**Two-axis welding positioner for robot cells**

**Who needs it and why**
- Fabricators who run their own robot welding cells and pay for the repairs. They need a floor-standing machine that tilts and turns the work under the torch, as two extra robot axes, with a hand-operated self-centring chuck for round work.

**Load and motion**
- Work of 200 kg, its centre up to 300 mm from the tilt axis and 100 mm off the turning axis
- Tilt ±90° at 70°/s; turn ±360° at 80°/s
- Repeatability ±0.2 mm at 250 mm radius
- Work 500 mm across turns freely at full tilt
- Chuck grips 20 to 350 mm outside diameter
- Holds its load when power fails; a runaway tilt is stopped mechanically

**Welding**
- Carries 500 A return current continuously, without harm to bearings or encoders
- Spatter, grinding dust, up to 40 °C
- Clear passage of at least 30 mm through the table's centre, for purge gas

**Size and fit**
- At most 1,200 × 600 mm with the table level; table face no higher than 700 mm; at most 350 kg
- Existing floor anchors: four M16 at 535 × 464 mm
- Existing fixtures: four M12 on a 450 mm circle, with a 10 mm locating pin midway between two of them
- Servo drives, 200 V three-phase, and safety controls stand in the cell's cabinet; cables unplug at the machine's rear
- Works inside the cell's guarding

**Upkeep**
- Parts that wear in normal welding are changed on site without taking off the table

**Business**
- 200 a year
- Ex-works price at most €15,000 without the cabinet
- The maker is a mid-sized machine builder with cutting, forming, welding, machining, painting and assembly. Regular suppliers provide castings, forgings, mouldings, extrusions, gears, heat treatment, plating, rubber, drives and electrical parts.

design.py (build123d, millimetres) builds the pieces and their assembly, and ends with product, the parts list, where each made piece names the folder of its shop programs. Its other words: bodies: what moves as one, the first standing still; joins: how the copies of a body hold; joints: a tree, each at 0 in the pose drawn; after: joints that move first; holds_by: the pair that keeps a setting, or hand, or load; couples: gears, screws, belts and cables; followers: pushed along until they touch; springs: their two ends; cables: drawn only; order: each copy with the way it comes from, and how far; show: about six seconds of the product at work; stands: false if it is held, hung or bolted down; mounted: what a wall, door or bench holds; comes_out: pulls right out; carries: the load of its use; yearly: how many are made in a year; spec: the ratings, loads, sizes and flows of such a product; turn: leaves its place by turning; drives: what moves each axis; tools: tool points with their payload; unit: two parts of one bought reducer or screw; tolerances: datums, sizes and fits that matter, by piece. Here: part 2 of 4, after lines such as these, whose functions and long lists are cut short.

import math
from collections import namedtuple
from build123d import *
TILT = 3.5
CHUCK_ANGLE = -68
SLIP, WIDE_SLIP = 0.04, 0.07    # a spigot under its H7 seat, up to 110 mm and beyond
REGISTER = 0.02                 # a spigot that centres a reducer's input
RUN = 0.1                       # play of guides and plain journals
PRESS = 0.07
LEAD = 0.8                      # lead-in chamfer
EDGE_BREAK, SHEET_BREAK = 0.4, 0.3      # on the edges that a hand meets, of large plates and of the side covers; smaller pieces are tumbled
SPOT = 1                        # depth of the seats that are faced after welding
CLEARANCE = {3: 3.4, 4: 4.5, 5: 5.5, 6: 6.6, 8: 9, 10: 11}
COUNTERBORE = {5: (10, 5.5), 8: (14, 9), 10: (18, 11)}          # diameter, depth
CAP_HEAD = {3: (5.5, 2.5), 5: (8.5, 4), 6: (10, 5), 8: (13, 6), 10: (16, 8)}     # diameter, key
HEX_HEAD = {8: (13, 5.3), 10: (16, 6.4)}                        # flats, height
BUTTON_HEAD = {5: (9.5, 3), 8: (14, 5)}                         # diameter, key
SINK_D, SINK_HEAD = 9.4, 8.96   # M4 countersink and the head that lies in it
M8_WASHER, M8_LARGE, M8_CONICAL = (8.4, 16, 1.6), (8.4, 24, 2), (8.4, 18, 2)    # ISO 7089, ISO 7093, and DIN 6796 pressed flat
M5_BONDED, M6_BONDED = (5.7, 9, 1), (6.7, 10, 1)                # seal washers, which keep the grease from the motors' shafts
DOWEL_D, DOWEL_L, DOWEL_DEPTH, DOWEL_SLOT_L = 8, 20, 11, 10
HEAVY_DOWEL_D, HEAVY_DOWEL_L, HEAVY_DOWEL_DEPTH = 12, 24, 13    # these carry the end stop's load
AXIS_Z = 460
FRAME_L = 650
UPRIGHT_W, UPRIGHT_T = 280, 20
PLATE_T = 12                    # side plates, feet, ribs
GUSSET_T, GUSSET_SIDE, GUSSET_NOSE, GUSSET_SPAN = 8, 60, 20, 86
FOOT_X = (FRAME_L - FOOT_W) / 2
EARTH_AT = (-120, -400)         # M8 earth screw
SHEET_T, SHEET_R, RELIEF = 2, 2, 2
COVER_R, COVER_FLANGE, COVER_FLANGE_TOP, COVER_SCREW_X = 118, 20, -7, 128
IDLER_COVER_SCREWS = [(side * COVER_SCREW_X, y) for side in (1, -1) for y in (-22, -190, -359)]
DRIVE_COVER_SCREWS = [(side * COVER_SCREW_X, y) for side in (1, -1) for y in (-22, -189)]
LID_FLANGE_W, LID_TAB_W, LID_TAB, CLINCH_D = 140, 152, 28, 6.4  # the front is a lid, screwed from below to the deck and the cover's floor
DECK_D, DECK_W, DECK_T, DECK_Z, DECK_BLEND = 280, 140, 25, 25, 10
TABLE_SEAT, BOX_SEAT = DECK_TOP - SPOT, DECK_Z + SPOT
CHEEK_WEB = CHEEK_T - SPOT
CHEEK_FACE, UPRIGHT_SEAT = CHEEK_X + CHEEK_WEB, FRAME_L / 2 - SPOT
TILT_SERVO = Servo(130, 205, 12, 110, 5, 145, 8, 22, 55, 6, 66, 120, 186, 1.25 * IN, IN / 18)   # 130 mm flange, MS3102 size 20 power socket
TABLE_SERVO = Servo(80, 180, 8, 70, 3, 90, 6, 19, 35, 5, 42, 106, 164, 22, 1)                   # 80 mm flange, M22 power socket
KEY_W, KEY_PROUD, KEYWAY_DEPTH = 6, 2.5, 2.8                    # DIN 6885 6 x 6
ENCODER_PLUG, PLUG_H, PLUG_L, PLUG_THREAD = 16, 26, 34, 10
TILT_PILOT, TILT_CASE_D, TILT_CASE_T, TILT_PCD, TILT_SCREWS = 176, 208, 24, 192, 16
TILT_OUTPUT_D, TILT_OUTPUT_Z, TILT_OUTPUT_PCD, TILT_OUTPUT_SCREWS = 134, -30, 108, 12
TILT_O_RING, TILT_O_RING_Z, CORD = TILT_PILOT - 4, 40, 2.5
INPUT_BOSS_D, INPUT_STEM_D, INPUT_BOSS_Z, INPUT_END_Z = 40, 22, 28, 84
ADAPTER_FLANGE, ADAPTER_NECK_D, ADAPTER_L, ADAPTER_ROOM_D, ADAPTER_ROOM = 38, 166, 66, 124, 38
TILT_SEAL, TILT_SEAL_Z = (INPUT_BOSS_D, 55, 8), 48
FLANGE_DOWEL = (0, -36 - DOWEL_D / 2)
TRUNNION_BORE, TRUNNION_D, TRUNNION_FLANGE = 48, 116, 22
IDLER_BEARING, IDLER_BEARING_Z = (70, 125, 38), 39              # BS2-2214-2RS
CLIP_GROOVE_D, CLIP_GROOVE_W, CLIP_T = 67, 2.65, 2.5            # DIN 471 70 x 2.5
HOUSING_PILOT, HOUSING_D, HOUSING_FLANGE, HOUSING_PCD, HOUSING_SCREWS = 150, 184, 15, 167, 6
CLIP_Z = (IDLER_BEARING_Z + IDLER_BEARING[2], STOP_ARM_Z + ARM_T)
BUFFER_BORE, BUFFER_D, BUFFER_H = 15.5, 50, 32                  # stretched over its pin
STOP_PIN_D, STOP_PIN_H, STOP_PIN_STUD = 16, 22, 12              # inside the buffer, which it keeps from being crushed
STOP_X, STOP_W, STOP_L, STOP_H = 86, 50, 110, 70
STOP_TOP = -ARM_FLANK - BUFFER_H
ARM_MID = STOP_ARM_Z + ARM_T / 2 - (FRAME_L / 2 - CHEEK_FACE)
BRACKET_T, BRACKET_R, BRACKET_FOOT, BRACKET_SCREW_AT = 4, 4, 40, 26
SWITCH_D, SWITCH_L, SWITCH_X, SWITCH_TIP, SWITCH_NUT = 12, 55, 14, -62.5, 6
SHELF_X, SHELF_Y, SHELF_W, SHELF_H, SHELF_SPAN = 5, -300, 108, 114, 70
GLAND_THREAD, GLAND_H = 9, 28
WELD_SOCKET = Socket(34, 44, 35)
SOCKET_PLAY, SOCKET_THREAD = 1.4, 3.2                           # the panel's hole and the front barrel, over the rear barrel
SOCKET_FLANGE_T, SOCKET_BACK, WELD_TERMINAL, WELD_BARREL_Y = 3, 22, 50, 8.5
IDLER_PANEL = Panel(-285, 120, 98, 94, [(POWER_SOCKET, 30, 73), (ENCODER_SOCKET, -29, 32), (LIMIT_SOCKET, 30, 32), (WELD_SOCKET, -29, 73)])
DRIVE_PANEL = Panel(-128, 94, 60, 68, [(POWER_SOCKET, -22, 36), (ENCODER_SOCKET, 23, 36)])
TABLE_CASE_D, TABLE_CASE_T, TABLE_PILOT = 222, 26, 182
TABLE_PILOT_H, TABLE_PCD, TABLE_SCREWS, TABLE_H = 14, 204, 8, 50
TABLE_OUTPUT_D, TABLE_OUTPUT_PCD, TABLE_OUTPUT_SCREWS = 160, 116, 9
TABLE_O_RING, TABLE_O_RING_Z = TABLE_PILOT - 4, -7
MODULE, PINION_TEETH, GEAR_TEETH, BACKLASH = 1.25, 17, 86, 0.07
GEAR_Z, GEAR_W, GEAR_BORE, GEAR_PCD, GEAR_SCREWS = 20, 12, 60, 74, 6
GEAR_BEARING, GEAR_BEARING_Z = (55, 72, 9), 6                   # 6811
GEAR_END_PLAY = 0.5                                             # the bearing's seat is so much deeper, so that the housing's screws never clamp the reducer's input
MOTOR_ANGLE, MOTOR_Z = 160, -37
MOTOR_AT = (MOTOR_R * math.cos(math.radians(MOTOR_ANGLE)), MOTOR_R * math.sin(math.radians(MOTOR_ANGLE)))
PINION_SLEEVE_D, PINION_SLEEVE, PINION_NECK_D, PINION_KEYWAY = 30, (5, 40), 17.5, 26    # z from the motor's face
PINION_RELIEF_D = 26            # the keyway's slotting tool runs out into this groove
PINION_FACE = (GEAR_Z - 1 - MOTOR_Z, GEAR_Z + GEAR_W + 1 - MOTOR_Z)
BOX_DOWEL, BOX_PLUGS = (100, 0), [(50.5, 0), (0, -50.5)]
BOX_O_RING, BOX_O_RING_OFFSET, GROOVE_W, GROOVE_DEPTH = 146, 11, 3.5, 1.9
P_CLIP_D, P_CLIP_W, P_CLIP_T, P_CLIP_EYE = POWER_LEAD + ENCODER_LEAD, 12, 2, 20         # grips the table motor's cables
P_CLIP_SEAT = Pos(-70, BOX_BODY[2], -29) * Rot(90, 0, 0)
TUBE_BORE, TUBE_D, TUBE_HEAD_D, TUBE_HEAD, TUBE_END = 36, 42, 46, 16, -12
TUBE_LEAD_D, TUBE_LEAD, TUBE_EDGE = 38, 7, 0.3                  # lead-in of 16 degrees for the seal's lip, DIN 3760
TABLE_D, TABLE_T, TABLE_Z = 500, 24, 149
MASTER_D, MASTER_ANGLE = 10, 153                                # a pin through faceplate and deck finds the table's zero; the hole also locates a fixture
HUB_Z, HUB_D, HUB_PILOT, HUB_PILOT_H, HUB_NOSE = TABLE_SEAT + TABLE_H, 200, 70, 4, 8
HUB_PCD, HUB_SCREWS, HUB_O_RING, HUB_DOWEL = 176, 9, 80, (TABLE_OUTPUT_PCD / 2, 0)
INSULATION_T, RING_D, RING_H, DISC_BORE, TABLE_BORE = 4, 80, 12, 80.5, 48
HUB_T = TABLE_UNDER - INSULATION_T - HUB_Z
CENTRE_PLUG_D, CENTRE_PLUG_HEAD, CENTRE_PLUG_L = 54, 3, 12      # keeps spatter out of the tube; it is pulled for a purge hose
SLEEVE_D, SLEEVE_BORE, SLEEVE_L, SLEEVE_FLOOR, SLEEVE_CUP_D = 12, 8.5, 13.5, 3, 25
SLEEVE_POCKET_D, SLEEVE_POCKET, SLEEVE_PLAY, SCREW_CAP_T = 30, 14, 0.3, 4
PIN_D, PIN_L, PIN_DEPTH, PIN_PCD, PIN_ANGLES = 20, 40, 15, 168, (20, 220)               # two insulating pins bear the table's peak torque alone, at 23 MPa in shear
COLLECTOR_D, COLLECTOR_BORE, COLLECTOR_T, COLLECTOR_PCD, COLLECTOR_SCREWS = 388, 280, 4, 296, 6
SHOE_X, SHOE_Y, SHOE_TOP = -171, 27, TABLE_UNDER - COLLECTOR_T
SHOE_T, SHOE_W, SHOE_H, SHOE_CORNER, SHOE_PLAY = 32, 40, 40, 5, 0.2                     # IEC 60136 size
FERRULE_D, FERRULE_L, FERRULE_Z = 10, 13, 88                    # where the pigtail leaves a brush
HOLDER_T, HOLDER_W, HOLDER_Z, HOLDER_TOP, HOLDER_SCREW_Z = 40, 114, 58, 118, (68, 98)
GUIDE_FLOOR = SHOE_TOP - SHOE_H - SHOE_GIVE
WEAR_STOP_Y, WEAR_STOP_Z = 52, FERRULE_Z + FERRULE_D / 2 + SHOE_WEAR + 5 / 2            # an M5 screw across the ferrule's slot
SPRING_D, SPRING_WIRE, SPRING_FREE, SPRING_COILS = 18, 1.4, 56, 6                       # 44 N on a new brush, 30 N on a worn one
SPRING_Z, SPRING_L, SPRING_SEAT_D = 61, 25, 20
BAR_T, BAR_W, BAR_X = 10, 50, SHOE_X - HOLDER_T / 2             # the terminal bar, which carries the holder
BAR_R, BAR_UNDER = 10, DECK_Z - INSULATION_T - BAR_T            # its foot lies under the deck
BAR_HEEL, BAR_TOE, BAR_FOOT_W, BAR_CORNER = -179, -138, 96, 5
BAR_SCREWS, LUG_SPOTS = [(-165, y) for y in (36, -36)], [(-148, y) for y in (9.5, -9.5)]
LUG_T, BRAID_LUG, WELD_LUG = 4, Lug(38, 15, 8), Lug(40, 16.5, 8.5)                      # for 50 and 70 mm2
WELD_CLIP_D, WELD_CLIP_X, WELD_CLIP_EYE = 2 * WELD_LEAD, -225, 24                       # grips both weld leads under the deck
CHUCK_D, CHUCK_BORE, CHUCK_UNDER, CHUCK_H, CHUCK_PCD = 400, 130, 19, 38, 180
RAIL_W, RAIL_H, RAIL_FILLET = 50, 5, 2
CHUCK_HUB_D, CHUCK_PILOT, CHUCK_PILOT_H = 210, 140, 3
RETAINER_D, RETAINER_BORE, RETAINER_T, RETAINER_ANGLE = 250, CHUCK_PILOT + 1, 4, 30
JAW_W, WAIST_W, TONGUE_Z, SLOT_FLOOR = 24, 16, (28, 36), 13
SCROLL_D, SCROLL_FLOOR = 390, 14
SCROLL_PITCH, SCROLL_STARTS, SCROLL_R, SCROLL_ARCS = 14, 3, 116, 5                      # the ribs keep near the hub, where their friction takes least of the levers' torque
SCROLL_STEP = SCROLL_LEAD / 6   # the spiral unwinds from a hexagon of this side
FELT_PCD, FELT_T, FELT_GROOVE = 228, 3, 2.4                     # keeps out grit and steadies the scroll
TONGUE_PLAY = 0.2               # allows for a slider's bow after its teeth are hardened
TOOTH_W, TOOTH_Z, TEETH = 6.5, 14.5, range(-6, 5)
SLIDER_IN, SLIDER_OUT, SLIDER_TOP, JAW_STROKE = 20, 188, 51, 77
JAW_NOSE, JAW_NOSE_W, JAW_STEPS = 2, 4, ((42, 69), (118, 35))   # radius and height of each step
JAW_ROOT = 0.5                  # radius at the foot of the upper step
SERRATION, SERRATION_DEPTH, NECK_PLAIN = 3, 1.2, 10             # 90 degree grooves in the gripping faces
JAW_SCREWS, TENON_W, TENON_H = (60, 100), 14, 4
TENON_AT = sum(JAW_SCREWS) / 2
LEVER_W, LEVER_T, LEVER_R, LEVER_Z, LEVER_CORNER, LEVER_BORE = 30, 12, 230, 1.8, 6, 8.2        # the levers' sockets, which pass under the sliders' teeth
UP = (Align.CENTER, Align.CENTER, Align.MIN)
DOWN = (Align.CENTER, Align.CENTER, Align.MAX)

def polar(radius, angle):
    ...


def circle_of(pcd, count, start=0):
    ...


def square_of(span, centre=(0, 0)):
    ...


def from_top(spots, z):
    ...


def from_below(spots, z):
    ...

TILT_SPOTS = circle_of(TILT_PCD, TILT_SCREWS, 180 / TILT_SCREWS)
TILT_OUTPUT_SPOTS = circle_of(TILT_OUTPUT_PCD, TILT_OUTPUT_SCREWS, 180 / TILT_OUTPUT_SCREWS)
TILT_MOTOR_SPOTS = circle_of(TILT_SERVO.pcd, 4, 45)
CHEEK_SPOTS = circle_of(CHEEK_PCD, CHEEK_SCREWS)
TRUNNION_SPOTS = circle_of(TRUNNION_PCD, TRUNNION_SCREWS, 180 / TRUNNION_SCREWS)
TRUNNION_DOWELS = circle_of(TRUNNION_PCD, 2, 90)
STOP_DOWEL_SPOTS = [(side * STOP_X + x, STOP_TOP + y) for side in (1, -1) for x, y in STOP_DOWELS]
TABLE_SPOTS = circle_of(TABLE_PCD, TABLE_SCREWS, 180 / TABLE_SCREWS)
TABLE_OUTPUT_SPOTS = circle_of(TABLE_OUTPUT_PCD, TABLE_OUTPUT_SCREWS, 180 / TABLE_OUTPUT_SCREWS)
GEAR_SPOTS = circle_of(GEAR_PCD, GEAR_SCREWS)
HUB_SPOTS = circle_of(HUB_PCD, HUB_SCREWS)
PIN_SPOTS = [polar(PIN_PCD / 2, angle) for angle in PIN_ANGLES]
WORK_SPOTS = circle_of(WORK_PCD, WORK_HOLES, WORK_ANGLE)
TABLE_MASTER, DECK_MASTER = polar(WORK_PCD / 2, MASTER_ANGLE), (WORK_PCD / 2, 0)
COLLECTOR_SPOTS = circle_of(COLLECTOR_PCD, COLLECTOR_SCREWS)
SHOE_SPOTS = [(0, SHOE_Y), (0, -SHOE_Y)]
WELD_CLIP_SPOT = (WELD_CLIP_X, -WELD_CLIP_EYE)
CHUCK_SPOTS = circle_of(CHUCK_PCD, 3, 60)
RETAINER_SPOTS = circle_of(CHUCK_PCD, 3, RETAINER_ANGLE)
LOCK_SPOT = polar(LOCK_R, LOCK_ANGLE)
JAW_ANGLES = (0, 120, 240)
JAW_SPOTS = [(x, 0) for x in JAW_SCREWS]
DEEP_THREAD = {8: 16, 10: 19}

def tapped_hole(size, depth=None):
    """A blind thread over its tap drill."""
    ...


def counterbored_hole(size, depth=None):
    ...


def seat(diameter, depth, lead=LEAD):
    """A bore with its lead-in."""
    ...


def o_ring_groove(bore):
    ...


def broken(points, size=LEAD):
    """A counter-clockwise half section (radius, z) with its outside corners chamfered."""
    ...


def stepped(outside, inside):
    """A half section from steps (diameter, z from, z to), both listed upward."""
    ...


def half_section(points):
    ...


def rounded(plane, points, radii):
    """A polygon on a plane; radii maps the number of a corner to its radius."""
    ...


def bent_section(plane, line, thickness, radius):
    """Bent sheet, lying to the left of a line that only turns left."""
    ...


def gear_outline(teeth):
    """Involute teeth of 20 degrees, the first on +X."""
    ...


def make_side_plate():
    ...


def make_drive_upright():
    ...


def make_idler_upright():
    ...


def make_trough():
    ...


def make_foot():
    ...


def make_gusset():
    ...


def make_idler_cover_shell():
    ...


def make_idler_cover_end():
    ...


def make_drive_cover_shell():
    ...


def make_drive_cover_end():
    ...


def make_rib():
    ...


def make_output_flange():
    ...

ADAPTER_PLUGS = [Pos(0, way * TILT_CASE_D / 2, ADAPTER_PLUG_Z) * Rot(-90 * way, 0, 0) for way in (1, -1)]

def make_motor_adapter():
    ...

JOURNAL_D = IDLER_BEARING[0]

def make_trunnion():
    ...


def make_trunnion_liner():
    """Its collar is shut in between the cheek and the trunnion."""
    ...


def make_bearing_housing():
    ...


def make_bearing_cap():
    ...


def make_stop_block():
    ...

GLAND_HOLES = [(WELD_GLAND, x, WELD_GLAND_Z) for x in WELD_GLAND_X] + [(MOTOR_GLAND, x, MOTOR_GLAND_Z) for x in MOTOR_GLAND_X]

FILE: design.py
def make_pinion():
    """The neck lets the hob run out; the sleeve is the lip seal's track."""
    with BuildPart() as part:
        with Locations((0, 0, PINION_SLEEVE[0])):
            Cylinder(PINION_SLEEVE_D / 2, PINION_SLEEVE[1] - PINION_SLEEVE[0], align=UP)
        chamfer(part.edges().filter_by(GeomType.CIRCLE), LEAD)
        with Locations((0, 0, PINION_SLEEVE[1])):
            Cylinder(PINION_NECK_D / 2, PINION_FACE[0] - PINION_SLEEVE[1], align=UP)
        extrude(gear_outline(PINION_TEETH).moved(Pos(0, 0, PINION_FACE[0])), PINION_FACE[1] - PINION_FACE[0], dir=(0, 0, 1))
        with Locations(*from_below([(0, 0)], PINION_SLEEVE[0])):
            seat(TABLE_SERVO.shaft, TABLE_SERVO.shaft_l - PINION_SLEEVE[0])
        with Locations((0, 0, PINION_SLEEVE[0])):
            Box(TABLE_SERVO.shaft / 2 + KEYWAY_DEPTH, KEY_W, PINION_KEYWAY, align=(Align.MIN, Align.CENTER, Align.MIN), mode=Mode.SUBTRACT)
        with Locations((0, 0, TABLE_SERVO.shaft_l)):
            Cylinder(PINION_RELIEF_D / 2, TABLE_SERVO.shaft_l - PINION_SLEEVE[0] - PINION_KEYWAY, align=DOWN, mode=Mode.SUBTRACT)
        with Locations((0, 0, PINION_FACE[1])):
            counterbored_hole(5)
    return part.part


def make_centre_gear():
    with BuildPart() as part:
        extrude(gear_outline(GEAR_TEETH), GEAR_W, dir=(0, 0, 1))
        with Locations((0, 0, GEAR_W)):
            seat(GEAR_BORE, GEAR_W)
        with Locations(*from_below(GEAR_SPOTS, 0)):
            counterbored_hole(5)
    return part.part


HUB_TOP = HUB_T + HUB_NOSE
HUB_SECTION = broken(stepped(
    [(HUB_PILOT - SLIP, -HUB_PILOT_H, 0), (HUB_D, 0, HUB_T), (HUB_PILOT - SLIP, HUB_T, HUB_TOP)],
    [(TUBE_D + 1, -HUB_PILOT_H, HUB_TOP - TUBE_HEAD), (TUBE_HEAD_D, HUB_TOP - TUBE_HEAD, HUB_TOP)]))


def hub_dowel_slot():
    """The pilot centres the hub; the dowel only clocks it, in a slot that points at the axis."""
    with BuildSketch() as slot:
        with Locations(HUB_DOWEL):
            SlotOverall(DOWEL_SLOT_L, DOWEL_D)
    return slot.sketch


def make_table_hub():
    with BuildPart() as part:
        revolve(half_section(HUB_SECTION), Axis.Z)
        extrude(o_ring_groove(HUB_O_RING), GROOVE_DEPTH, mode=Mode.SUBTRACT)
        with Locations(*from_top(TABLE_OUTPUT_SPOTS, HUB_T)):
            counterbored_hole(10)
        with Locations(*HUB_SPOTS):
            Hole(8 / 2)
        with Locations(*from_top(PIN_SPOTS, HUB_T)):
            Hole(PIN_D / 2, PIN_DEPTH + 1)
        extrude(hub_dowel_slot(), DOWEL_DEPTH, mode=Mode.SUBTRACT)
    return part.part


TUBE_L = HUB_Z + HUB_TOP - TUBE_END
TUBE_TOP = broken(stepped([(TUBE_D, -TUBE_L, -TUBE_HEAD), (TUBE_HEAD_D + PRESS, -TUBE_HEAD, 0)], [(TUBE_BORE, -TUBE_L, 0)]))[2:-2]
TUBE_SECTION = [(TUBE_LEAD_D / 2, -TUBE_L), (TUBE_D / 2, TUBE_LEAD - TUBE_L), *TUBE_TOP, (TUBE_BORE / 2, TUBE_EDGE - TUBE_L), (TUBE_BORE / 2 + TUBE_EDGE, -TUBE_L)]


def make_centre_tube():
    with BuildPart() as part:
        revolve(half_section(TUBE_SECTION), Axis.Z)
    return part.part


# ---- Table, insulation and collector

def make_insulating_disc():
    with BuildPart() as part:
        Cylinder(HUB_D / 2, INSULATION_T, align=UP)
        Hole(DISC_BORE / 2)
        with Locations(*HUB_SPOTS):
            Hole(SLEEVE_D / 2)
        with Locations(*PIN_SPOTS):
            Hole((PIN_D + 0.5) / 2)
    return part.part


RING_TOP, RING_ROOF = INSULATION_T + TABLE_T - CHUCK_PILOT_H - 1, HUB_NOSE + 0.5
RING_SECTION = broken(stepped([(RING_D - RUN, 0, RING_H), (TABLE_BORE - 0.5, RING_H, RING_TOP)], [(HUB_PILOT, 0, RING_ROOF), (TUBE_BORE, RING_ROOF, RING_TOP)]))
SLEEVE_TOP = SLEEVE_POCKET - SLEEVE_PLAY
SLEEVE_SECTION = stepped([(SLEEVE_D - SLEEVE_PLAY, -SLEEVE_L, 0), (SLEEVE_POCKET_D - SLEEVE_PLAY, 0, SLEEVE_TOP)],
                         [(SLEEVE_BORE, -SLEEVE_L, SLEEVE_FLOOR), (SLEEVE_CUP_D, SLEEVE_FLOOR, SLEEVE_TOP)])
PIN_TIGHT, PIN_FREE, PIN_TOP = (PIN_D + PRESS) / 2, (PIN_D - SLIP) / 2, PIN_L - PIN_DEPTH
PIN_SECTION = [(PIN_TIGHT - LEAD, -PIN_DEPTH), (PIN_TIGHT, LEAD - PIN_DEPTH), (PIN_TIGHT, 1), (PIN_FREE, INSULATION_T - 1), (PIN_FREE, PIN_TOP - LEAD), (PIN_FREE - LEAD, PIN_TOP),
               (0, PIN_TOP), (0, -PIN_DEPTH)]


def make_insulating_ring():
    """It centres the faceplate, roofs the hub's nose and the tube, and lines the faceplate's bore."""
    with BuildPart() as part:
        revolve(half_section(RING_SECTION), Axis.Z)
    return part.part


def make_insulating_sleeve():
    """A cup that takes the screw's head and its washer."""
    with BuildPart() as part:
        revolve(half_section(SLEEVE_SECTION), Axis.Z)
    return part.part


def make_drive_pin():
    """Pressed into the hub, and a slip fit in the faceplate."""
    with BuildPart() as part:
        revolve(half_section(PIN_SECTION), Axis.Z)
    return part.part


RING_POCKET = RING_H - INSULATION_T + RUN


def make_faceplate():
    with BuildPart() as part:
        Cylinder(TABLE_D / 2, TABLE_T, align=DOWN)
        chamfer(part.edges().filter_by(GeomType.CIRCLE), EDGE_BREAK)
        seat(CHUCK_PILOT, CHUCK_PILOT_H + 1)
        Hole(TABLE_BORE / 2)
        with Locations(*from_below([(0, 0)], -TABLE_T)):
            seat(RING_D, RING_POCKET)
        with Locations(*HUB_SPOTS):
            CounterBoreHole(SLEEVE_D / 2, SLEEVE_POCKET_D / 2, SLEEVE_POCKET)
        with Locations(*PIN_SPOTS):
            Hole(PIN_D / 2)
        with Locations(TABLE_MASTER):
            Hole(MASTER_D / 2)
        with Locations(*CHUCK_SPOTS):
            Hole(10 / 2)
        with Locations(*WORK_SPOTS):
            Hole(12 / 2)
        with Locations(*from_below(COLLECTOR_SPOTS, -TABLE_T)):
            tapped_hole(4)
    return part.part


def make_collector_ring():
    with BuildPart() as part:
        Cylinder(COLLECTOR_D / 2, COLLECTOR_T, align=UP)
        Hole(COLLECTOR_BORE / 2)
        chamfer(part.edges().group_by(Axis.Z)[0], EDGE_BREAK)
        with Locations(*from_below(COLLECTOR_SPOTS, 0)):
            CounterSinkHole(CLEARANCE[4] / 2, SINK_D / 2, counter_sink_angle=90)
    return part.part


def shoe_guide():
    with BuildSketch() as guide:
        RectangleRounded(SHOE_T, SHOE_W, SHOE_CORNER)
    return guide.sketch


def make_shoe_holder():
    """x is from the brushes' middle. Each pigtail leaves through a slot, which a screw closes at the end of the brush's wear."""
    with BuildPart() as part:
        with Locations((0, 0, HOLDER_Z)):
            Box(HOLDER_T, HOLDER_W, HOLDER_TOP - HOLDER_Z, align=UP)
        with BuildSketch(Plane.XY.offset(GUIDE_FLOOR)):
            with Locations(*SHOE_SPOTS):
                add(shoe_guide())
            with Locations((0, WEAR_STOP_Y), (0, -WEAR_STOP_Y)):
                Rectangle(FERRULE_D + 1, SHOE_W)
        extrude(amount=HOLDER_TOP - GUIDE_FLOOR, mode=Mode.SUBTRACT)
        with Locations(*from_top(SHOE_SPOTS, GUIDE_FLOOR)):
            Hole(SPRING_SEAT_D / 2, GUIDE_FLOOR - SPRING_Z)
        with Locations(*[Plane.YZ * Pos(0, z) for z in HOLDER_SCREW_Z]):
            Hole(CLEARANCE[8] / 2)
        with Locations(*[Plane.YZ * Pos(side * WEAR_STOP_Y, WEAR_STOP_Z) for side in (1, -1)]):
            Hole(5 / 2)
            Cylinder(CLEARANCE[5] / 2, HOLDER_T, align=UP, mode=Mode.SUBTRACT)
    return part.part


BAR_LINE = [(BAR_X - BAR_T, HOLDER_TOP), (BAR_X - BAR_T, BAR_UNDER), (BAR_TOE, BAR_UNDER)]


def bar_foot(heel=BAR_HEEL, margin=0):
    with BuildSketch() as foot:
        with Locations(((heel + BAR_TOE + margin) / 2, 0)):
            RectangleRounded(BAR_TOE + margin - heel, BAR_FOOT_W + 2 * margin, BAR_CORNER)
    return foot.sketch


def make_terminal_bar():
    """It stands through the deck; the weld leads end on its foot, so that none of their pull reaches the brushes."""
    with BuildPart() as part:
        extrude(bent_section(Plane.XZ, BAR_LINE, BAR_T, BAR_R), BAR_W / 2, both=True)
        extrude(bar_foot().moved(Pos(0, 0, BAR_UNDER)), BAR_T)
        with Locations(*BAR_SCREWS):
            Hole(SLEEVE_D / 2)
        with Locations(*LUG_SPOTS):
            Hole(8 / 2)
        with Locations(*[Plane.YZ * Pos(0, z, BAR_X) for z in HOLDER_SCREW_Z]):
            Hole(8 / 2)
    return part.part


def make_insulating_pad():
    with BuildPart() as part:
        extrude(bar_foot(BAR_X + BAR_R, INSULATION_T), INSULATION_T)
        with Locations(*BAR_SCREWS):
            Hole(SLEEVE_D / 2)
    return part.part


def make_shoe_spring():
    with BuildPart() as part:
        Cylinder(SPRING_D / 2, SPRING_L, align=UP)
        Hole(SPRING_D / 2 - SPRING_WIRE)
    return part.part


# ---- Chuck

RAIL_TOP = CHUCK_H + RAIL_H
CHUCK_SECTION = stepped(
    [(CHUCK_PILOT - WIDE_SLIP, -CHUCK_PILOT_H, RETAINER_T), (CHUCK_HUB_D - RUN, RETAINER_T, CHUCK_UNDER), (CHUCK_D, CHUCK_UNDER, RAIL_TOP)],
    [(CHUCK_BORE, -CHUCK_PILOT_H, RAIL_TOP)])


def chuck_field(draft=0):
    """The three sectors that lie lower than the rails."""
    with BuildPart() as field:
        with BuildSketch(Plane.XY.offset(CHUCK_H)):
            Circle(CHUCK_D)
            with PolarLocations(0, 3):
                Rectangle(2 * CHUCK_D, RAIL_W, align=(Align.MIN, Align.CENTER), mode=Mode.SUBTRACT)
        extrude(amount=2 * RAIL_H, taper=-draft)
        fillet(field.edges().group_by(Axis.Z)[0].filter_by(GeomType.LINE), RAIL_FILLET)
    return field.part


def make_chuck_body():
    with BuildPart() as part:
        revolve(half_section(CHUCK_SECTION), Axis.Z)
        for z in (-CHUCK_PILOT_H, RETAINER_T):
            chamfer(part.edges().filter_by(GeomType.CIRCLE).filter_by_position(Axis.Z, z, z).sort_by(SortBy.RADIUS)[-1], LEAD)
        add(chuck_field(), mode=Mode.SUBTRACT)
        for width, low, high in ((JAW_W, SLOT_FLOOR, TONGUE_Z[0]), (WAIST_W, *TONGUE_Z), (JAW_W, TONGUE_Z[1], RAIL_TOP)):
            with BuildSketch(Plane.XY.offset(low)):
                with PolarLocations(0, 3):
                    Rectangle(CHUCK_D, width, align=(Align.MIN, Align.CENTER))
            extrude(amount=high - low, mode=Mode.SUBTRACT)
        rim, bore = (part.faces().filter_by(GeomType.CYLINDER).filter_by(lambda face: math.isclose(2 * face.radius, d)).edges() for d in (CHUCK_D, CHUCK_BORE))
        rails = part.edges().group_by(Axis.Z)[-1].filter_by(GeomType.LINE)
        rim = rim.filter_by(lambda edge: round((edge @ 0.5).Z) not in TONGUE_Z)
        chamfer([*rim, *bore.filter_by_position(Axis.Z, CHUCK_H, RAIL_TOP), *rails], EDGE_BREAK)
        with Locations(*from_top(CHUCK_SPOTS, CHUCK_H)):
            counterbored_hole(10)
            seat(COUNTERBORE[10][0], COUNTERBORE[10][1], EDGE_BREAK)
        with Locations(*from_below(RETAINER_SPOTS, RETAINER_T)):
            tapped_hole(4)
        with Locations(LOCK_SPOT):
            Hole(10 / 2)
    return part.part


def scroll_point(arc, angle, offset=0):
    """A point of the first rib's middle line, or offset from it, on one of its 60 degree arcs."""
    (cx, cy), (x, y) = polar(SCROLL_STEP, 90 + 60 * arc), polar(SCROLL_R + SCROLL_STEP * arc + offset, 60 * arc + angle)
    return cx + x, cy + y


def scroll_rib():
    half, last = SCROLL_PITCH / 4, SCROLL_ARCS - 1
    with BuildSketch() as rib:
        with BuildLine():
            for side in (half, -half):
                for arc in range(SCROLL_ARCS):
                    ThreePointArc(*(scroll_point(arc, angle, side) for angle in (-30, 0, 30)))
            SagittaArc(scroll_point(0, -30, half), scroll_point(0, -30, -half), half)
            SagittaArc(scroll_point(last, 30, -half), scroll_point(last, 30, half), half)
        make_face()
    return rib.sketch


SCROLL_UNDER, SCROLL_TOP = RETAINER_T + RUN, CHUCK_UNDER - RUN


def make_scroll():
    """Three spiral ribs with a lead angle of about 3 degrees. Ribs, journal and guides run in MoS2 paste."""
    with BuildPart() as part:
        with Locations((0, 0, SCROLL_UNDER)):
            Cylinder(SCROLL_D / 2, SCROLL_FLOOR - SCROLL_UNDER, align=UP)
        chamfer(part.edges().filter_by(GeomType.CIRCLE), EDGE_BREAK)
        with Locations((0, 0, SCROLL_FLOOR)):
            seat(CHUCK_HUB_D, SCROLL_FLOOR)
        extrude(o_ring_groove(FELT_PCD - GROOVE_W).moved(Pos(0, 0, SCROLL_UNDER)), FELT_GROOVE, mode=Mode.SUBTRACT)
        for angle in JAW_ANGLES:
            extrude(scroll_rib().moved(Pos(0, 0, SCROLL_FLOOR) * Rot(0, 0, angle)), SCROLL_TOP - SCROLL_FLOOR, dir=(0, 0, 1))
    return part.part


def make_lever_socket():
    """It takes the 8 mm shank of a loose lever, whose own spring pushes it out when it is let go."""
    with BuildPart() as part:
        with BuildSketch() as outline:
            Rectangle(LEVER_R, LEVER_W, align=(Align.MIN, Align.CENTER))
            fillet(outline.vertices().group_by(Axis.X)[-1], LEVER_CORNER)
            Circle(SCROLL_D / 2, mode=Mode.SUBTRACT)
        extrude(amount=LEVER_T)
        with Locations(Plane.YZ * Pos(0, LEVER_T / 2, LEVER_R)):
            Hole(LEVER_BORE / 2)
    return part.part


def make_retainer():
    with BuildPart() as part:
        Cylinder(RETAINER_D / 2, RETAINER_T, align=UP)
        Hole(RETAINER_BORE / 2)
        with Locations(*CHUCK_SPOTS):
            Hole(CLEARANCE[10] / 2)
        with Locations(*from_below(RETAINER_SPOTS, 0)):
            CounterSinkHole(CLEARANCE[4] / 2, SINK_D / 2, counter_sink_angle=90)
    return part.part


SLIDER_W, SLIDER_UNDER = JAW_W - RUN, CHUCK_UNDER + 2 * TONGUE_PLAY


def slider_teeth():
    """Each tooth is hollow to the scroll's largest radius and crowned to its smallest, so it runs anywhere on it."""
    with BuildSketch() as teeth:
        for k in TEETH:
            middle = SCROLL_R + SCROLL_PITCH * (k + 0.5)
            with BuildSketch(mode=Mode.ADD):
                with Locations((middle, 0)):
                    Rectangle(SCROLL_PITCH, SLIDER_W)
                with Locations((middle + TOOTH_W / 2 - CHUCK_HUB_D / 2, SCROLL_STEP)):
                    Circle(CHUCK_HUB_D / 2, mode=Mode.INTERSECT)
                with Locations((middle - TOOTH_W / 2 - SCROLL_D / 2, SCROLL_STEP)):
                    Circle(SCROLL_D / 2, mode=Mode.SUBTRACT)
    return teeth.sketch


def make_slider():
    with BuildPart() as part:
        with BuildSketch(Plane.YZ.offset(SLIDER_IN)):
            with Locations((0, SLIDER_UNDER)):
                Rectangle(SLIDER_W, SLIDER_TOP - SLIDER_UNDER, align=(Align.CENTER, Align.MIN))
            with Locations(*[(side * (WAIST_W / 2 - 2 * RUN + JAW_W / 2), sum(TONGUE_Z) / 2) for side in (1, -1)]):
                Rectangle(JAW_W, TONGUE_Z[1] - TONGUE_Z[0] + TONGUE_PLAY, mode=Mode.SUBTRACT)
        extrude(amount=SLIDER_OUT - SLIDER_IN)
        extrude(slider_teeth().moved(Pos(0, 0, TOOTH_Z)), SLIDER_UNDER - TOOTH_Z, dir=(0, 0, 1))
        with Locations((TENON_AT, 0, SLIDER_TOP)):
            Box(TENON_W, JAW_W, TENON_H + 0.5, align=DOWN, mode=Mode.SUBTRACT)
        with Locations(*from_top(JAW_SPOTS, SLIDER_TOP)):
            tapped_hole(8, DEEP_THREAD[8])
    return part.part


(JAW_NECK, JAW_H), (JAW_HEEL, JAW_STEP_H) = JAW_STEPS
TENON = (TENON_AT - (TENON_W - WIDE_SLIP) / 2, TENON_AT + (TENON_W - WIDE_SLIP) / 2)
JAW_LINE = [(JAW_NOSE, 0), (TENON[0], 0), (TENON[0], -TENON_H), (TENON[1], -TENON_H), (TENON[1], 0), (JAW_HEEL, 0),
            (JAW_HEEL, JAW_STEP_H), (JAW_NECK, JAW_STEP_H), (JAW_NECK, JAW_H), (JAW_NOSE, JAW_H)]
JAW_BEVEL = (JAW_W - JAW_NOSE_W) / 2
JAW_GRIPS = {x: range(first, top - 1, SERRATION)                # each gripping face, and the heights of its grooves
             for x, first, top in ((JAW_NOSE, SERRATION, JAW_H), (JAW_HEEL, SERRATION, JAW_STEP_H), (JAW_NECK, JAW_STEP_H + NECK_PLAIN, JAW_H))}


def jaw_outline(stock=0):
    """Seen from above; the nose is bevelled to 120 degrees. stock is left on the two ends."""
    slope = math.tan(math.radians(30))
    half = [(JAW_NOSE - stock, JAW_NOSE_W / 2 - stock / slope), (JAW_NOSE + JAW_BEVEL * slope, JAW_W / 2), (JAW_HEEL + stock, JAW_W / 2)]
    return rounded(Plane.XY, [(x, -y) for x, y in half] + half[::-1], {})


def make_jaw():
    """The tenon lies midway between the screws, so the jaw can be turned round."""
    with BuildPart() as part:
        extrude(rounded(Plane.XZ, JAW_LINE, {JAW_LINE.index((JAW_NECK, JAW_STEP_H)): JAW_ROOT}), JAW_W / 2, both=True)
        extrude(jaw_outline(), JAW_H, both=True, mode=Mode.INTERSECT)
        with Locations(*from_top(JAW_SPOTS, JAW_STEP_H)):
            counterbored_hole(8)
        for x, heights in JAW_GRIPS.items():
            with BuildSketch(Plane.XZ):
                with Locations(*[(x, z) for z in heights]):
                    RegularPolygon(SERRATION_DEPTH, 4)
            extrude(amount=JAW_W, both=True, mode=Mode.SUBTRACT)
            with BuildSketch(Plane.XY.offset(heights[0])):
                with Locations((x, 0)):
                    RegularPolygon(SERRATION_DEPTH, 4)
            extrude(amount=JAW_H, mode=Mode.SUBTRACT)
    return part.part


# ---- Bought units
# Each is its outside and its main moving part; a motor's key is one with its rotor
# The reducers' pilots and bolt circles are estimates, to be checked against their maker's drawings

def make_ring(points):
    with BuildPart() as part:
        revolve(half_section(points), Axis.Z)
    return part.part


def servo_rotor_steps(servo):
    """Encoder disc, rear journal, brake disc, shaft, magnet core and front journal."""
    back = -servo.length
    return [(servo.shaft + 12, back + 12, back + 14), (servo.shaft - 4, back + 14, back + 52), (servo.rotor + 10, back + 52, back + 57),
            (servo.shaft + 1, back + 57, -100), (servo.rotor, -100, -28), (servo.shaft + 1, -28, servo.pilot_h - 1)]


def make_servo_case(servo):
    cap, notch = 35, servo.pcd / 2 / math.sqrt(2) - CAP_HEAD[servo.screw][0] / 2 - 1.5
    with BuildPart() as part:
        with BuildSketch() as flange:
            Rectangle(servo.size, servo.size)
            chamfer(flange.vertices(), servo.flange / 2)
        extrude(amount=-servo.flange)
        with BuildSketch() as body:
            Rectangle(servo.size, 2 * notch)
            Rectangle(2 * notch, servo.size)
            chamfer(body.vertices().group_by(lambda v: round(Vector(v).length))[-1], 3)
        extrude(amount=cap - servo.length)
        Cylinder(0.44 * servo.size, servo.length, align=DOWN)
        chamfer(part.edges().group_by(Axis.Z)[0], 4)
        Cylinder((servo.pilot - REGISTER) / 2, servo.pilot_h, align=UP)
        chamfer(part.edges().group_by(Axis.Z)[-1], LEAD)
        for thread, at in ((servo.plug, servo.power_at), (ENCODER_PLUG, servo.encoder_at)):
            with Locations(Plane.XZ * Pos(0, -at, servo.size / 2)):
                Cylinder(thread / 2 + 3, servo.size / 8, align=DOWN)
                Cylinder(thread / 2, PLUG_THREAD, align=UP)
        with Locations(*circle_of(servo.pcd, 4, 45)):
            Hole(CLEARANCE[servo.screw] / 2)
        for diameter, low, high in servo_rotor_steps(servo):
            disc = diameter > servo.shaft + 1
            with Locations((0, 0, (low + high) / 2)):
                Cylinder(diameter / 2 + (0.5 if disc else RUN / 2), high - low + (1 if disc else 2), mode=Mode.SUBTRACT)
    return part.part


def make_servo_rotor(servo):
    with BuildPart() as part:
        steps = servo_rotor_steps(servo) + [(servo.shaft, servo.pilot_h - 1, servo.shaft_l)]
        revolve(half_section(stepped(steps, [(0, steps[0][1], servo.shaft_l)])), Axis.Z)
        chamfer(part.edges().group_by(Axis.Z)[-1], 1)
        with BuildSketch(Plane.YZ):
            with Locations((0, servo.shaft_l / 2 + 1)):
                SlotOverall(servo.shaft_l - 14, KEY_W, rotation=90)
        extrude(amount=servo.shaft / 2 + KEY_PROUD)
        with Locations((0, 0, servo.shaft_l)):
            Hole(servo.end_screw / 2, 16)
    return part.part


def make_plug(thread):
    """An angled plug with a screwed coupling ring."""
    with BuildPart() as part:
        Cylinder(thread / 2 + 3, PLUG_THREAD + 3, align=UP)
        Cylinder(thread / 2, PLUG_H, align=UP)
        with Locations((0, 0, PLUG_H)):
            Box(thread + 1, thread + 1, thread + 1)
        with Locations(Plane.YZ * Pos(0, PLUG_H)):
            Cylinder(thread / 2 - 1, PLUG_L, align=UP)
        Hole(thread / 2, PLUG_THREAD + 1)
    return part.part


TILT_RACE_D, TILT_BACK = TILT_OUTPUT_D + 14, 2 * TILT_CASE_T - 1

def make_tilt_reducer_case():
    pilot = TILT_PILOT - REGISTER
    with BuildPart() as part:
        revolve(half_section(broken(stepped(
            [(pilot, -TILT_CASE_T, 0), (TILT_CASE_D, 0, TILT_CASE_T), (pilot, TILT_CASE_T, 2 * TILT_CASE_T)],
            [(TILT_OUTPUT_D + RUN, -TILT_CASE_T, -12), (TILT_RACE_D + RUN, -12, 30), (TILT_OUTPUT_D + RUN, 30, 2 * TILT_CASE_T)]))), Axis.Z)
        extrude(o_ring_groove(TILT_O_RING).moved(Pos(0, 0, TILT_O_RING_Z)), GROOVE_W / 2, both=True, mode=Mode.SUBTRACT)
        with Locations(*TILT_SPOTS):
            Hole(CLEARANCE[8] / 2)
    return part.part


def make_tilt_reducer_output():
    with BuildPart() as part:
        revolve(half_section(broken(stepped(
            [(TILT_OUTPUT_D - SLIP, TILT_OUTPUT_Z, RUN - 12), (TILT_RACE_D, RUN - 12, 30 - RUN), (TILT_OUTPUT_D, 30 - RUN, TILT_BACK)],
            [(0, TILT_OUTPUT_Z, -10), (INPUT_STEM_D + 1, -10, INPUT_BOSS_Z - 2), (INPUT_BOSS_D + 2, INPUT_BOSS_Z - 2, TILT_BACK)]))), Axis.Z)
        with Locations(*from_below(TILT_OUTPUT_SPOTS, TILT_OUTPUT_Z)):
            Hole(10 / 2, 20)
    return part.part


TILT_MOTOR_Z = TILT_CASE_T + ADAPTER_L
TILT_SHAFT_END = TILT_MOTOR_Z - TILT_SERVO.shaft_l


def make_tilt_input_gear():
    with BuildPart() as part:
        revolve(half_section(broken(stepped(
            [(INPUT_STEM_D, 0, INPUT_BOSS_Z), (INPUT_BOSS_D, INPUT_BOSS_Z, INPUT_END_Z)],
            [(CLEARANCE[6], 0, TILT_SHAFT_END), (TILT_SERVO.shaft, TILT_SHAFT_END, INPUT_END_Z)]))), Axis.Z)
        with Locations((0, 0, TILT_SHAFT_END + 3)):
            Box(TILT_SERVO.shaft / 2 + KEYWAY_DEPTH, KEY_W, INPUT_END_Z, align=(Align.MAX, Align.CENTER, Align.MIN), mode=Mode.SUBTRACT)
    return part.part


TABLE_RACE_D, CENTRE_BORE, CENTRE_FLANGE_D, CENTRE_FLANGE = TABLE_OUTPUT_D + 12, TUBE_D + 4, 86, 10
CENTRE_SEAT = GEAR_Z + GEAR_W - TABLE_SEAT


def make_table_reducer_case():
    with BuildPart() as part:
        revolve(half_section(broken(stepped(
            [(TABLE_PILOT - REGISTER, -TABLE_PILOT_H, 0), (TABLE_CASE_D, 0, TABLE_CASE_T), (TABLE_PILOT, TABLE_CASE_T, TABLE_H - 4)],
            [(TABLE_OUTPUT_D + RUN, -TABLE_PILOT_H, -4), (TABLE_RACE_D + RUN, -4, 32), (TABLE_OUTPUT_D + RUN, 32, TABLE_H - 4)]))), Axis.Z)
        extrude(o_ring_groove(TABLE_O_RING).moved(Pos(0, 0, TABLE_O_RING_Z)), GROOVE_W / 2, both=True, mode=Mode.SUBTRACT)
        with Locations(*TABLE_SPOTS):
            Hole(CLEARANCE[10] / 2)
    return part.part


def make_table_reducer_output():
    under, room = 2 - TABLE_PILOT_H, CENTRE_SEAT + CENTRE_FLANGE + 2
    with BuildPart() as part:
        revolve(half_section(broken(stepped(
            [(TABLE_OUTPUT_D, under, RUN - 4), (TABLE_RACE_D, RUN - 4, 32 - RUN), (TABLE_OUTPUT_D, 32 - RUN, TABLE_H)],
            [(CENTRE_FLANGE_D + 4, under, room), (GEAR_BORE + RUN, room, 30), (CENTRE_BORE, 30, TABLE_H - HUB_PILOT_H - 1), (HUB_PILOT, TABLE_H - HUB_PILOT_H - 1, TABLE_H)]))), Axis.Z)
        with Locations(*from_top(TABLE_OUTPUT_SPOTS, TABLE_H)):
            Hole(10 / 2, 20)
        with Locations((*HUB_DOWEL, TABLE_H)):
            Hole(DOWEL_D / 2, DOWEL_DEPTH)
    return part.part


def make_table_reducer_input():
    end = GEAR_BEARING_Z - TABLE_SEAT
    with BuildPart() as part:
        revolve(half_section(broken(stepped(
            [(GEAR_BEARING[0], end, end + GEAR_BEARING[2]), (GEAR_BORE - SLIP, end + GEAR_BEARING[2], CENTRE_SEAT),
             (CENTRE_FLANGE_D, CENTRE_SEAT, CENTRE_SEAT + CENTRE_FLANGE), (GEAR_BORE, CENTRE_SEAT + CENTRE_FLANGE, 30 - RUN)],
            [(CENTRE_BORE, end, 30 - RUN)]), 0.5)), Axis.Z)
        with Locations(*GEAR_SPOTS):
            Hole(5 / 2)
    return part.part


def make_bearing_ring(bearing, outer):
    """One ring of a bearing; the balls or rollers go with the outer one, and run in the inner one's groove."""
    bore, outside, width = bearing
    land, groove, edge = bore + 0.3 * (outside - bore), bore + 0.18 * (outside - bore), width / 4
    if outer:
        steps = [(outside, 0, width)], [(land + RUN, 0, edge + SLIP), (groove + RUN, edge + SLIP, width - edge - SLIP), (land + RUN, width - edge - SLIP, width)]
    else:
        steps = [(land, 0, edge), (groove, edge, width - edge), (land, width - edge, width)], [(bore, 0, width)]
    return make_ring(broken(stepped(*steps), 0.3))


def make_lip_seal(seal):
    """The open side, with the spring, faces +z."""
    shaft, outside, width = (seal[0] / 2, seal[1] / 2, seal[2])
    return make_ring([(shaft + 1, 0), (outside, 0), (outside, width), (outside - 1.5, width), (outside - 1.5, 1.5), (shaft + 2.5, 1.5),
                      (shaft + 2.5, width - 1), (shaft + 1, width - 1), (shaft, width - 2), (shaft, width - 2.5), (shaft + 1, width - 4)])


def make_o_ring(bore):
    with BuildPart() as part:
        Torus((bore + CORD) / 2, CORD / 2)
    return part.part


def make_circlip():
    with BuildPart() as part:
        with BuildSketch():
            with Locations((0, 1.5)):
                Circle(CLIP_GROOVE_D / 2 + 5)
            with Locations((-6, -CLIP_GROOVE_D / 2 - 3), (6, -CLIP_GROOVE_D / 2 - 3)):
                Circle(4.5)
                Circle(1.5, mode=Mode.SUBTRACT)
            Circle(CLIP_GROOVE_D / 2, mode=Mode.SUBTRACT)
            Rectangle(4, JOURNAL_D, align=(Align.CENTER, Align.MAX), mode=Mode.SUBTRACT)
        extrude(amount=CLIP_T)
    return part.part


def make_buffer():
    return make_washer(BUFFER_BORE, BUFFER_D, BUFFER_H)


def make_stop_pin():
    with BuildPart() as part:
        Cylinder(STOP_PIN_D / 2, STOP_PIN_H, align=UP)
        chamfer(part.edges().group_by(Axis.Z)[-1], LEAD)
        Cylinder(10 / 2, STOP_PIN_STUD, align=DOWN)
        hexagon_socket(6, STOP_PIN_H, 5)
    return part.part


def make_contact_shoe():
    """z = 0 is its running face; the pigtail leaves toward +Y."""
    with BuildPart() as part:
        with BuildSketch() as outline:
            Rectangle(SHOE_T - SHOE_PLAY, SHOE_W - SHOE_PLAY)
            chamfer(outline.vertices(), SHOE_CORNER)
        extrude(amount=-SHOE_H)
        with Locations(Pos(0, 0, FERRULE_Z - SHOE_TOP) * Rot(-90, 0, 0) * Pos(0, 0, SHOE_W / 2 - 1)):
            Cylinder(FERRULE_D / 2, FERRULE_L + 1, align=UP)
        with Locations((0, 0, SPRING_Z + SPRING_L - SHOE_TOP)):
            Cylinder(SPRING_SEAT_D / 2, SHOE_H, align=DOWN, mode=Mode.SUBTRACT)
    return part.part


def make_centre_plug():
    return make_ring(stepped([(TUBE_BORE, -CENTRE_PLUG_L, 0), (CENTRE_PLUG_D, 0, CENTRE_PLUG_HEAD)], [(TUBE_BORE - 8, -CENTRE_PLUG_L, -1), (0, -1, CENTRE_PLUG_HEAD)]))


def make_screw_cap():
    height = SLEEVE_TOP - SLEEVE_FLOOR - M8_LARGE[2]
    return make_ring(stepped([(SLEEVE_CUP_D, 0, height)], [(BUTTON_HEAD[8][0] + 1, 0, height - SCREW_CAP_T), (0, height - SCREW_CAP_T, height)]))


def make_limit_switch():
    return make_ring(stepped([(SWITCH_D - 4, -SWITCH_L, 8 - SWITCH_L), (SWITCH_D, 8 - SWITCH_L, 0)], [(0, -SWITCH_L, 0)]))


def make_gland(size, lead):
    with BuildPart() as part:
        with BuildSketch():
            RegularPolygon((size + 4) / 2, 6, major_radius=False, rotation=30)
        extrude(amount=GLAND_H - 8)
        Cylinder(size / 2 + 1, GLAND_H, align=UP)
        fillet(part.edges().group_by(Axis.Z)[-1], 3)
        Cylinder(size / 2, GLAND_THREAD, align=DOWN)
        Hole(lead / 2)
    return part.part


def make_socket(kind):
    """A square-flanged panel socket; z = 0 lies on the panel's outside."""
    with BuildPart() as part:
        with BuildSketch():
            RectangleRounded(kind.flange, kind.flange, 3)
        extrude(amount=SOCKET_FLANGE_T)
        Cylinder((kind.shell + SOCKET_THREAD) / 2, 18, align=UP)
        Cylinder(kind.shell / 2, SOCKET_BACK, align=DOWN)
        with Locations((0, 0, 18)):
            Hole(kind.shell / 2 - (10 if kind is WELD_SOCKET else 2), 12)
        with Locations((0, kind.shell / 2 - (10 if kind is WELD_SOCKET else 2), 6)):    # the key
            Box(2, 3, 10, align=UP)
        if kind is WELD_SOCKET:     # twin crimp barrels
            with Locations((WELD_BARREL_Y, 0), (-WELD_BARREL_Y, 0)):
                Cylinder(WELD_LUG.barrel / 2, WELD_TERMINAL, align=DOWN)
        with Locations(*square_of(kind.span)):
            Hole(CLEARANCE[3] / 2)
    return part.part


def make_cable_lug(kind):
    with BuildPart() as part:
        with BuildSketch():
            with Locations((-4, 0)):
                RectangleRounded(26, 18, 5)
        extrude(amount=-LUG_T)
        with Locations(Plane.YZ * Pos(0, -kind.axis, -kind.length)):
            Cylinder(kind.barrel / 2, kind.length - 14, align=UP)
        Hole(8.4 / 2)
    return part.part


P_CLIP_RING, WELD_CLIP_RING = (-P_CLIP_EYE, -P_CLIP_D / 2), (-WELD_CLIP_EYE, WELD_CLIP_D / 2 + P_CLIP_T)


def make_cable_clip(diameter, ring):
    """Its foot lies on z = 0, and ring is the middle (Y, Z) of its loop."""
    with BuildPart() as part:
        with BuildSketch(Plane.YZ):
            with Locations((ring[0], 0)):
                Rectangle(P_CLIP_W / 2 - ring[0], P_CLIP_T, align=(Align.MIN, Align.MIN))
            with Locations(ring):
                Circle((diameter + P_CLIP_T) / 2)
                Circle(diameter / 2, mode=Mode.SUBTRACT)
        extrude(amount=P_CLIP_W / 2, both=True)
        Hole(CLEARANCE[5] / 2)
    return part.part


def hexagon_socket(key, top, depth):
    with BuildSketch(Plane.XY.offset(top)) as socket:
        RegularPolygon(key / 2, 6, major_radius=False)
    extrude(socket.sketch, -depth, mode=Mode.SUBTRACT)


def make_cap_screw(size, length):
    with BuildPart() as part:
        Cylinder(CAP_HEAD[size][0] / 2, size, align=UP)
        Cylinder(size / 2, length, align=DOWN)
        hexagon_socket(CAP_HEAD[size][1], size, size / 2)
    return part.part


def make_hexagon_screw(size, length):
    with BuildPart() as part:
        with BuildSketch():
            RegularPolygon(HEX_HEAD[size][0] / 2, 6, major_radius=False)
        extrude(amount=HEX_HEAD[size][1])
        Cylinder(size / 2, length, align=DOWN)
    return part.part


def make_button_screw(size, length):
    (diameter, key), height = BUTTON_HEAD[size], 0.55 * size
    dome = [(diameter / 2 * across, height * up) for across, up in ((1, 0), (1, 0.15), (0.8, 0.6), (0.45, 1), (0, 1))]
    with BuildPart() as part:
        revolve(half_section([(0, -length), (size / 2, -length), (size / 2, 0), *dome]), Axis.Z)
        hexagon_socket(key, height, 0.35 * size)
    return part.part


def make_countersunk_screw():
    with BuildPart() as part:
        revolve(half_section([(0, -12), (2, -12), (2, 2 - SINK_HEAD / 2), (SINK_HEAD / 2, 0), (0, 0)]), Axis.Z)
        hexagon_socket(2.5, 0, 1.5)
    return part.part


def make_grease_plug():
    with BuildPart() as part:
        Cylinder(4, 8, align=DOWN)
        hexagon_socket(4, 0, 3)
    return part.part


def make_nut(size, flats, height):
    with BuildPart() as part:
        with BuildSketch():
            RegularPolygon(flats / 2, 6, major_radius=False)
        extrude(amount=height)
        Hole(size / 2)
    return part.part


def make_clinch_nut():
    return make_ring(stepped([(CLINCH_D, -0.9, 0), (8.7, 0, 2)], [(5, -0.9, 2)]))


def make_washer(bore, outside, thickness):
    return make_ring(stepped([(outside, 0, thickness)], [(bore, 0, thickness)]))


def make_dowel(diameter, length):
    return make_ring(broken(stepped([(diameter, 0, length)], [(0, 0, length)]), diameter / 10))


# ---- Where things stand

FLIP = Rot(180, 0, 0)
TO_RIGHT = Plane.YZ.location
TO_LEFT = Plane((0, 0, 0), x_dir=(0, -1, 0), z_dir=(-1, 0, 0)).location
AXIS = Pos(0, 0, AXIS_Z)
RIGHT = AXIS * TO_RIGHT * Pos(0, 0, FRAME_L / 2)
LEFT = AXIS * TO_LEFT * Pos(0, 0, FRAME_L / 2)
CRADLE = AXIS * Rot(TILT, 0, 0)
RIGHT_CHEEK = CRADLE * TO_RIGHT * Pos(0, 0, CHEEK_FACE)
LEFT_CHEEK = CRADLE * TO_LEFT * Pos(0, 0, CHEEK_FACE)
TILT_OUTPUT = CRADLE * TO_RIGHT * Pos(0, 0, UPRIGHT_SEAT)
TILT_CASE, HOUSING = RIGHT * Pos(0, 0, -SPOT), LEFT * Pos(0, 0, -SPOT)
ADAPTER = TILT_CASE * Pos(0, 0, TILT_CASE_T)
TILT_MOTOR = TILT_CASE * Pos(0, 0, TILT_MOTOR_Z) * Rot(0, 180, 0)
TABLE_MOTOR = CRADLE * Pos(*MOTOR_AT, MOTOR_Z)
CABLE_CLIP = CRADLE * P_CLIP_SEAT
MESH = Rot(0, 0, MOTOR_ANGLE)
GEAR_AT_REST = Pos(0, 0, -GEAR_END_PLAY) * MESH                 # its bearing stands on the seat's floor
DECK = CRADLE * Pos(0, 0, TABLE_SEAT)
TABLE = CRADLE * Rot(0, 0, CHUCK_ANGLE)
CHUCK = TABLE * Pos(0, 0, TABLE_Z)
JAWS = [CHUCK * Rot(0, 0, angle) for angle in JAW_ANGLES]
HOLDER = CRADLE * Pos(SHOE_X, 0, 0)
SHOES = [HOLDER * Rot(0, 0, turn) * Pos(0, SHOE_Y, 0) for turn in (0, 180)]
WELD_LUGS = [CRADLE * spot for spot in from_top(LUG_SPOTS, BAR_UNDER)]
SHOE_LUGS = [HOLDER * Pos(HOLDER_T / 2, 0, z) * TO_LEFT * Rot(0, 0, turn) for z, turn in zip(HOLDER_SCREW_Z[::-1], (0, 180))]
WELD_CLIP = CRADLE * Pos(*WELD_CLIP_SPOT, DECK_Z) * FLIP
STOPS = [LEFT * Pos(side * STOP_X, STOP_TOP) for side in (1, -1)]
SWITCHES = [LEFT * Pos(side * SWITCH_X, 0, ARM_MID) * Rot(-90, 0, 0) for side in (1, -1)]
SHELF = LEFT * Pos(SHELF_X, SHELF_Y) * Rot(0, 0, -90)
GLANDS = [SHELF * Pos(x, BRACKET_T, z) * Rot(-90, 0, 0) for _, x, z in GLAND_HOLES]
IDLER_PANEL_AT = LEFT * Pos(-COVER_R, IDLER_PANEL.y) * Rot(0, 0, -90)
DRIVE_PANEL_AT = RIGHT * Pos(COVER_R, DRIVE_PANEL.y) * Rot(0, 0, 90)
SOCKETS = [(kind, at * Plane.XZ.location * Pos(rear * y, z)) for panel, at, rear in ((IDLER_PANEL, IDLER_PANEL_AT, -1), (DRIVE_PANEL, DRIVE_PANEL_AT, 1)) for kind, y, z in panel.sockets]
SLEEVES = [TABLE * spot for spot in from_top(HUB_SPOTS, TABLE_Z - SLEEVE_POCKET)] + [CRADLE * spot for spot in from_below(BAR_SCREWS, BAR_UNDER)]
SUNK = (SINK_D - SINK_HEAD) / 2


def sockets_of(kind):
    return [at for other, at in SOCKETS if other is kind]


def plug_on(motor, servo, back, turn):
    return motor * Pos(0, -servo.size / 2, -back) * Rot(90, 0, 0) * Rot(0, 0, turn)


POWER_PLUGS = [plug_on(TABLE_MOTOR, TABLE_SERVO, TABLE_SERVO.power_at, 45), plug_on(TILT_MOTOR, TILT_SERVO, TILT_SERVO.power_at, 90)]
ENCODER_PLUGS = [plug_on(TABLE_MOTOR, TABLE_SERVO, TABLE_SERVO.encoder_at, 40), plug_on(TILT_MOTOR, TILT_SERVO, TILT_SERVO.encoder_at, 0)]

if __name__ == "__main__":
    side_plate, foot, gusset, rib = make_side_plate(), make_foot(), make_gusset(), make_rib()
    stop_block, sleeve, shoe, spring, slider, jaw = make_stop_block(), make_insulating_sleeve(), make_contact_shoe(), make_shoe_spring(), make_slider(), make_jaw()
    screw = {size: make_cap_screw(*size) for size in ((3, 6), (5, 16), (5, 35), (5, 40), (6, 16), (6, 20), (6, 45), (8, 12), (8, 25), (8, 30), (8, 40), (8, 80), (10, 25), (10, 40))}
    button, insulated_screw, countersunk, grease_plug, circlip = make_button_screw(5, 10), make_button_screw(8, 30), make_countersunk_screw(), make_grease_plug(), make_circlip()
    dowel, heavy_dowel = make_dowel(DOWEL_D, DOWEL_L), make_dowel(HEAVY_DOWEL_D, HEAVY_DOWEL_L)
    drive_pin, screw_cap, lever_socket = make_drive_pin(), make_screw_cap(), make_lever_socket()
    HALF_TURNS = (Rot(0, 0, 0), Rot(0, 0, 180))
    assembly = Compound(children=[
        *[turn * Pos(x, 0, 0) * foot for turn in HALF_TURNS for x in (-FOOT_X, FOOT_X)],  # Foot
        *[turn * Pos(0, -UPRIGHT_W / 2, 0) * Rot(90, 0, 0) * side_plate for turn in HALF_TURNS],  # Side plate
        RIGHT * make_drive_upright(),  # Drive upright-1
        LEFT * make_idler_upright(),  # Idler upright-1
        Location() * make_trough(),  # Trough-1
        *[turn * Pos(x + (dx - GUSSET_T) / 2, UPRIGHT_W / 2 + PLATE_T, PLATE_T) * TO_RIGHT * gusset for turn in HALF_TURNS[::-1] for x in (FOOT_X, -FOOT_X) for dx in (GUSSET_SPAN, -GUSSET_SPAN)],  # Gusset
        LEFT * make_idler_cover_shell(),  # Idler cover shell-1
        LEFT * make_idler_cover_end(),  # Idler cover end-1
        RIGHT * make_drive_cover_shell(),  # Drive cover shell-1
        RIGHT * make_drive_cover_end(),  # Drive cover end-1
        *[LEFT * spot * button for spot in from_top(IDLER_COVER_SCREWS, SHEET_T)],  # Idler cover screw
        *[RIGHT * spot * button for spot in from_top(DRIVE_COVER_SCREWS, SHEET_T)],  # Drive cover screw
        LEFT * Pos(*EARTH_AT) * make_washer(*M8_WASHER),  # Earth washer-1
        LEFT * Pos(*EARTH_AT, M8_WASHER[2]) * screw[8, 12],  # Earth screw-1

        TILT_CASE * make_tilt_reducer_case(),  # Tilt reducer case-1
        TILT_OUTPUT * make_tilt_reducer_output(),  # Tilt reducer output-1
        TILT_CASE * Pos(0, 0, TILT_O_RING_Z) * make_o_ring(TILT_O_RING),  # Adapter O-ring-1
        ADAPTER * make_motor_adapter(),  # Motor adapter-1
        ADAPTER * Pos(0, 0, TILT_SEAL_Z + TILT_SEAL[2]) * FLIP * make_lip_seal(TILT_SEAL),  # Tilt input seal-1
        *[ADAPTER * spot * Pos(0, 0, -1) * grease_plug for spot in ADAPTER_PLUGS],  # Tilt grease plug
        *[ADAPTER * spot * screw[8, 80] for spot in from_top(TILT_SPOTS, ADAPTER_FLANGE)],  # Tilt case screw
        TILT_MOTOR * make_servo_case(TILT_SERVO),  # Tilt motor-1
        TILT_MOTOR * make_servo_rotor(TILT_SERVO),  # Tilt motor rotor-1
        TILT_CASE * make_tilt_input_gear(),  # Tilt input gear-1
        TILT_CASE * FLIP * make_washer(*M6_BONDED),  # Input gear seal washer-1
        TILT_CASE * FLIP * Pos(0, 0, M6_BONDED[2]) * screw[6, 45],  # Input gear screw-1
        *[TILT_CASE * spot * screw[8, 25] for spot in from_top(TILT_MOTOR_SPOTS, TILT_MOTOR_Z + TILT_SERVO.flange)],  # Tilt motor screw
        RIGHT_CHEEK * make_output_flange(),  # Output flange-1
        *[RIGHT_CHEEK * spot * screw[10, 40] for spot in from_below(TILT_OUTPUT_SPOTS, COUNTERBORE[10][1])],  # Output flange screw
        *[RIGHT_CHEEK * spot * screw[10, 25] for spot in from_below(CHEEK_SPOTS, COUNTERBORE[10][1] - CHEEK_WEB)],  # Cheek screw
        *[at * Pos(0, 0, -DOWEL_L / 2) * dowel for at in (RIGHT_CHEEK * Pos(*FLANGE_DOWEL), CRADLE * Pos(*BOX_DOWEL, BOX_SEAT), TABLE * Pos(*HUB_DOWEL, HUB_Z))],  # Dowel
        *[at * Pos(*spot, -HEAVY_DOWEL_L / 2) * heavy_dowel for at, spots in ((LEFT_CHEEK, TRUNNION_DOWELS), (LEFT, STOP_DOWEL_SPOTS)) for spot in spots],  # Heavy dowel

        LEFT_CHEEK * make_trunnion(),  # Trunnion-1
        LEFT_CHEEK * make_trunnion_liner(),  # Trunnion liner-1
        *[LEFT_CHEEK * spot * screw[8, 25] for spot in from_top(TRUNNION_SPOTS, TRUNNION_FLANGE - COUNTERBORE[8][1])],  # Trunnion screw
        HOUSING * make_bearing_housing(),  # Bearing housing-1
        LEFT_CHEEK * Pos(0, 0, IDLER_BEARING_Z) * make_bearing_ring(IDLER_BEARING, False),  # Idler bearing inner ring-1
        LEFT_CHEEK * Pos(0, 0, IDLER_BEARING_Z) * make_bearing_ring(IDLER_BEARING, True),  # Idler bearing outer ring-1
        *[LEFT_CHEEK * Pos(0, 0, z + (CLIP_GROOVE_W - CLIP_T) / 2) * circlip for z in CLIP_Z],  # Circlip
        HOUSING * Pos(0, 0, HOUSING_FLANGE) * make_bearing_cap(),  # Bearing cap-1
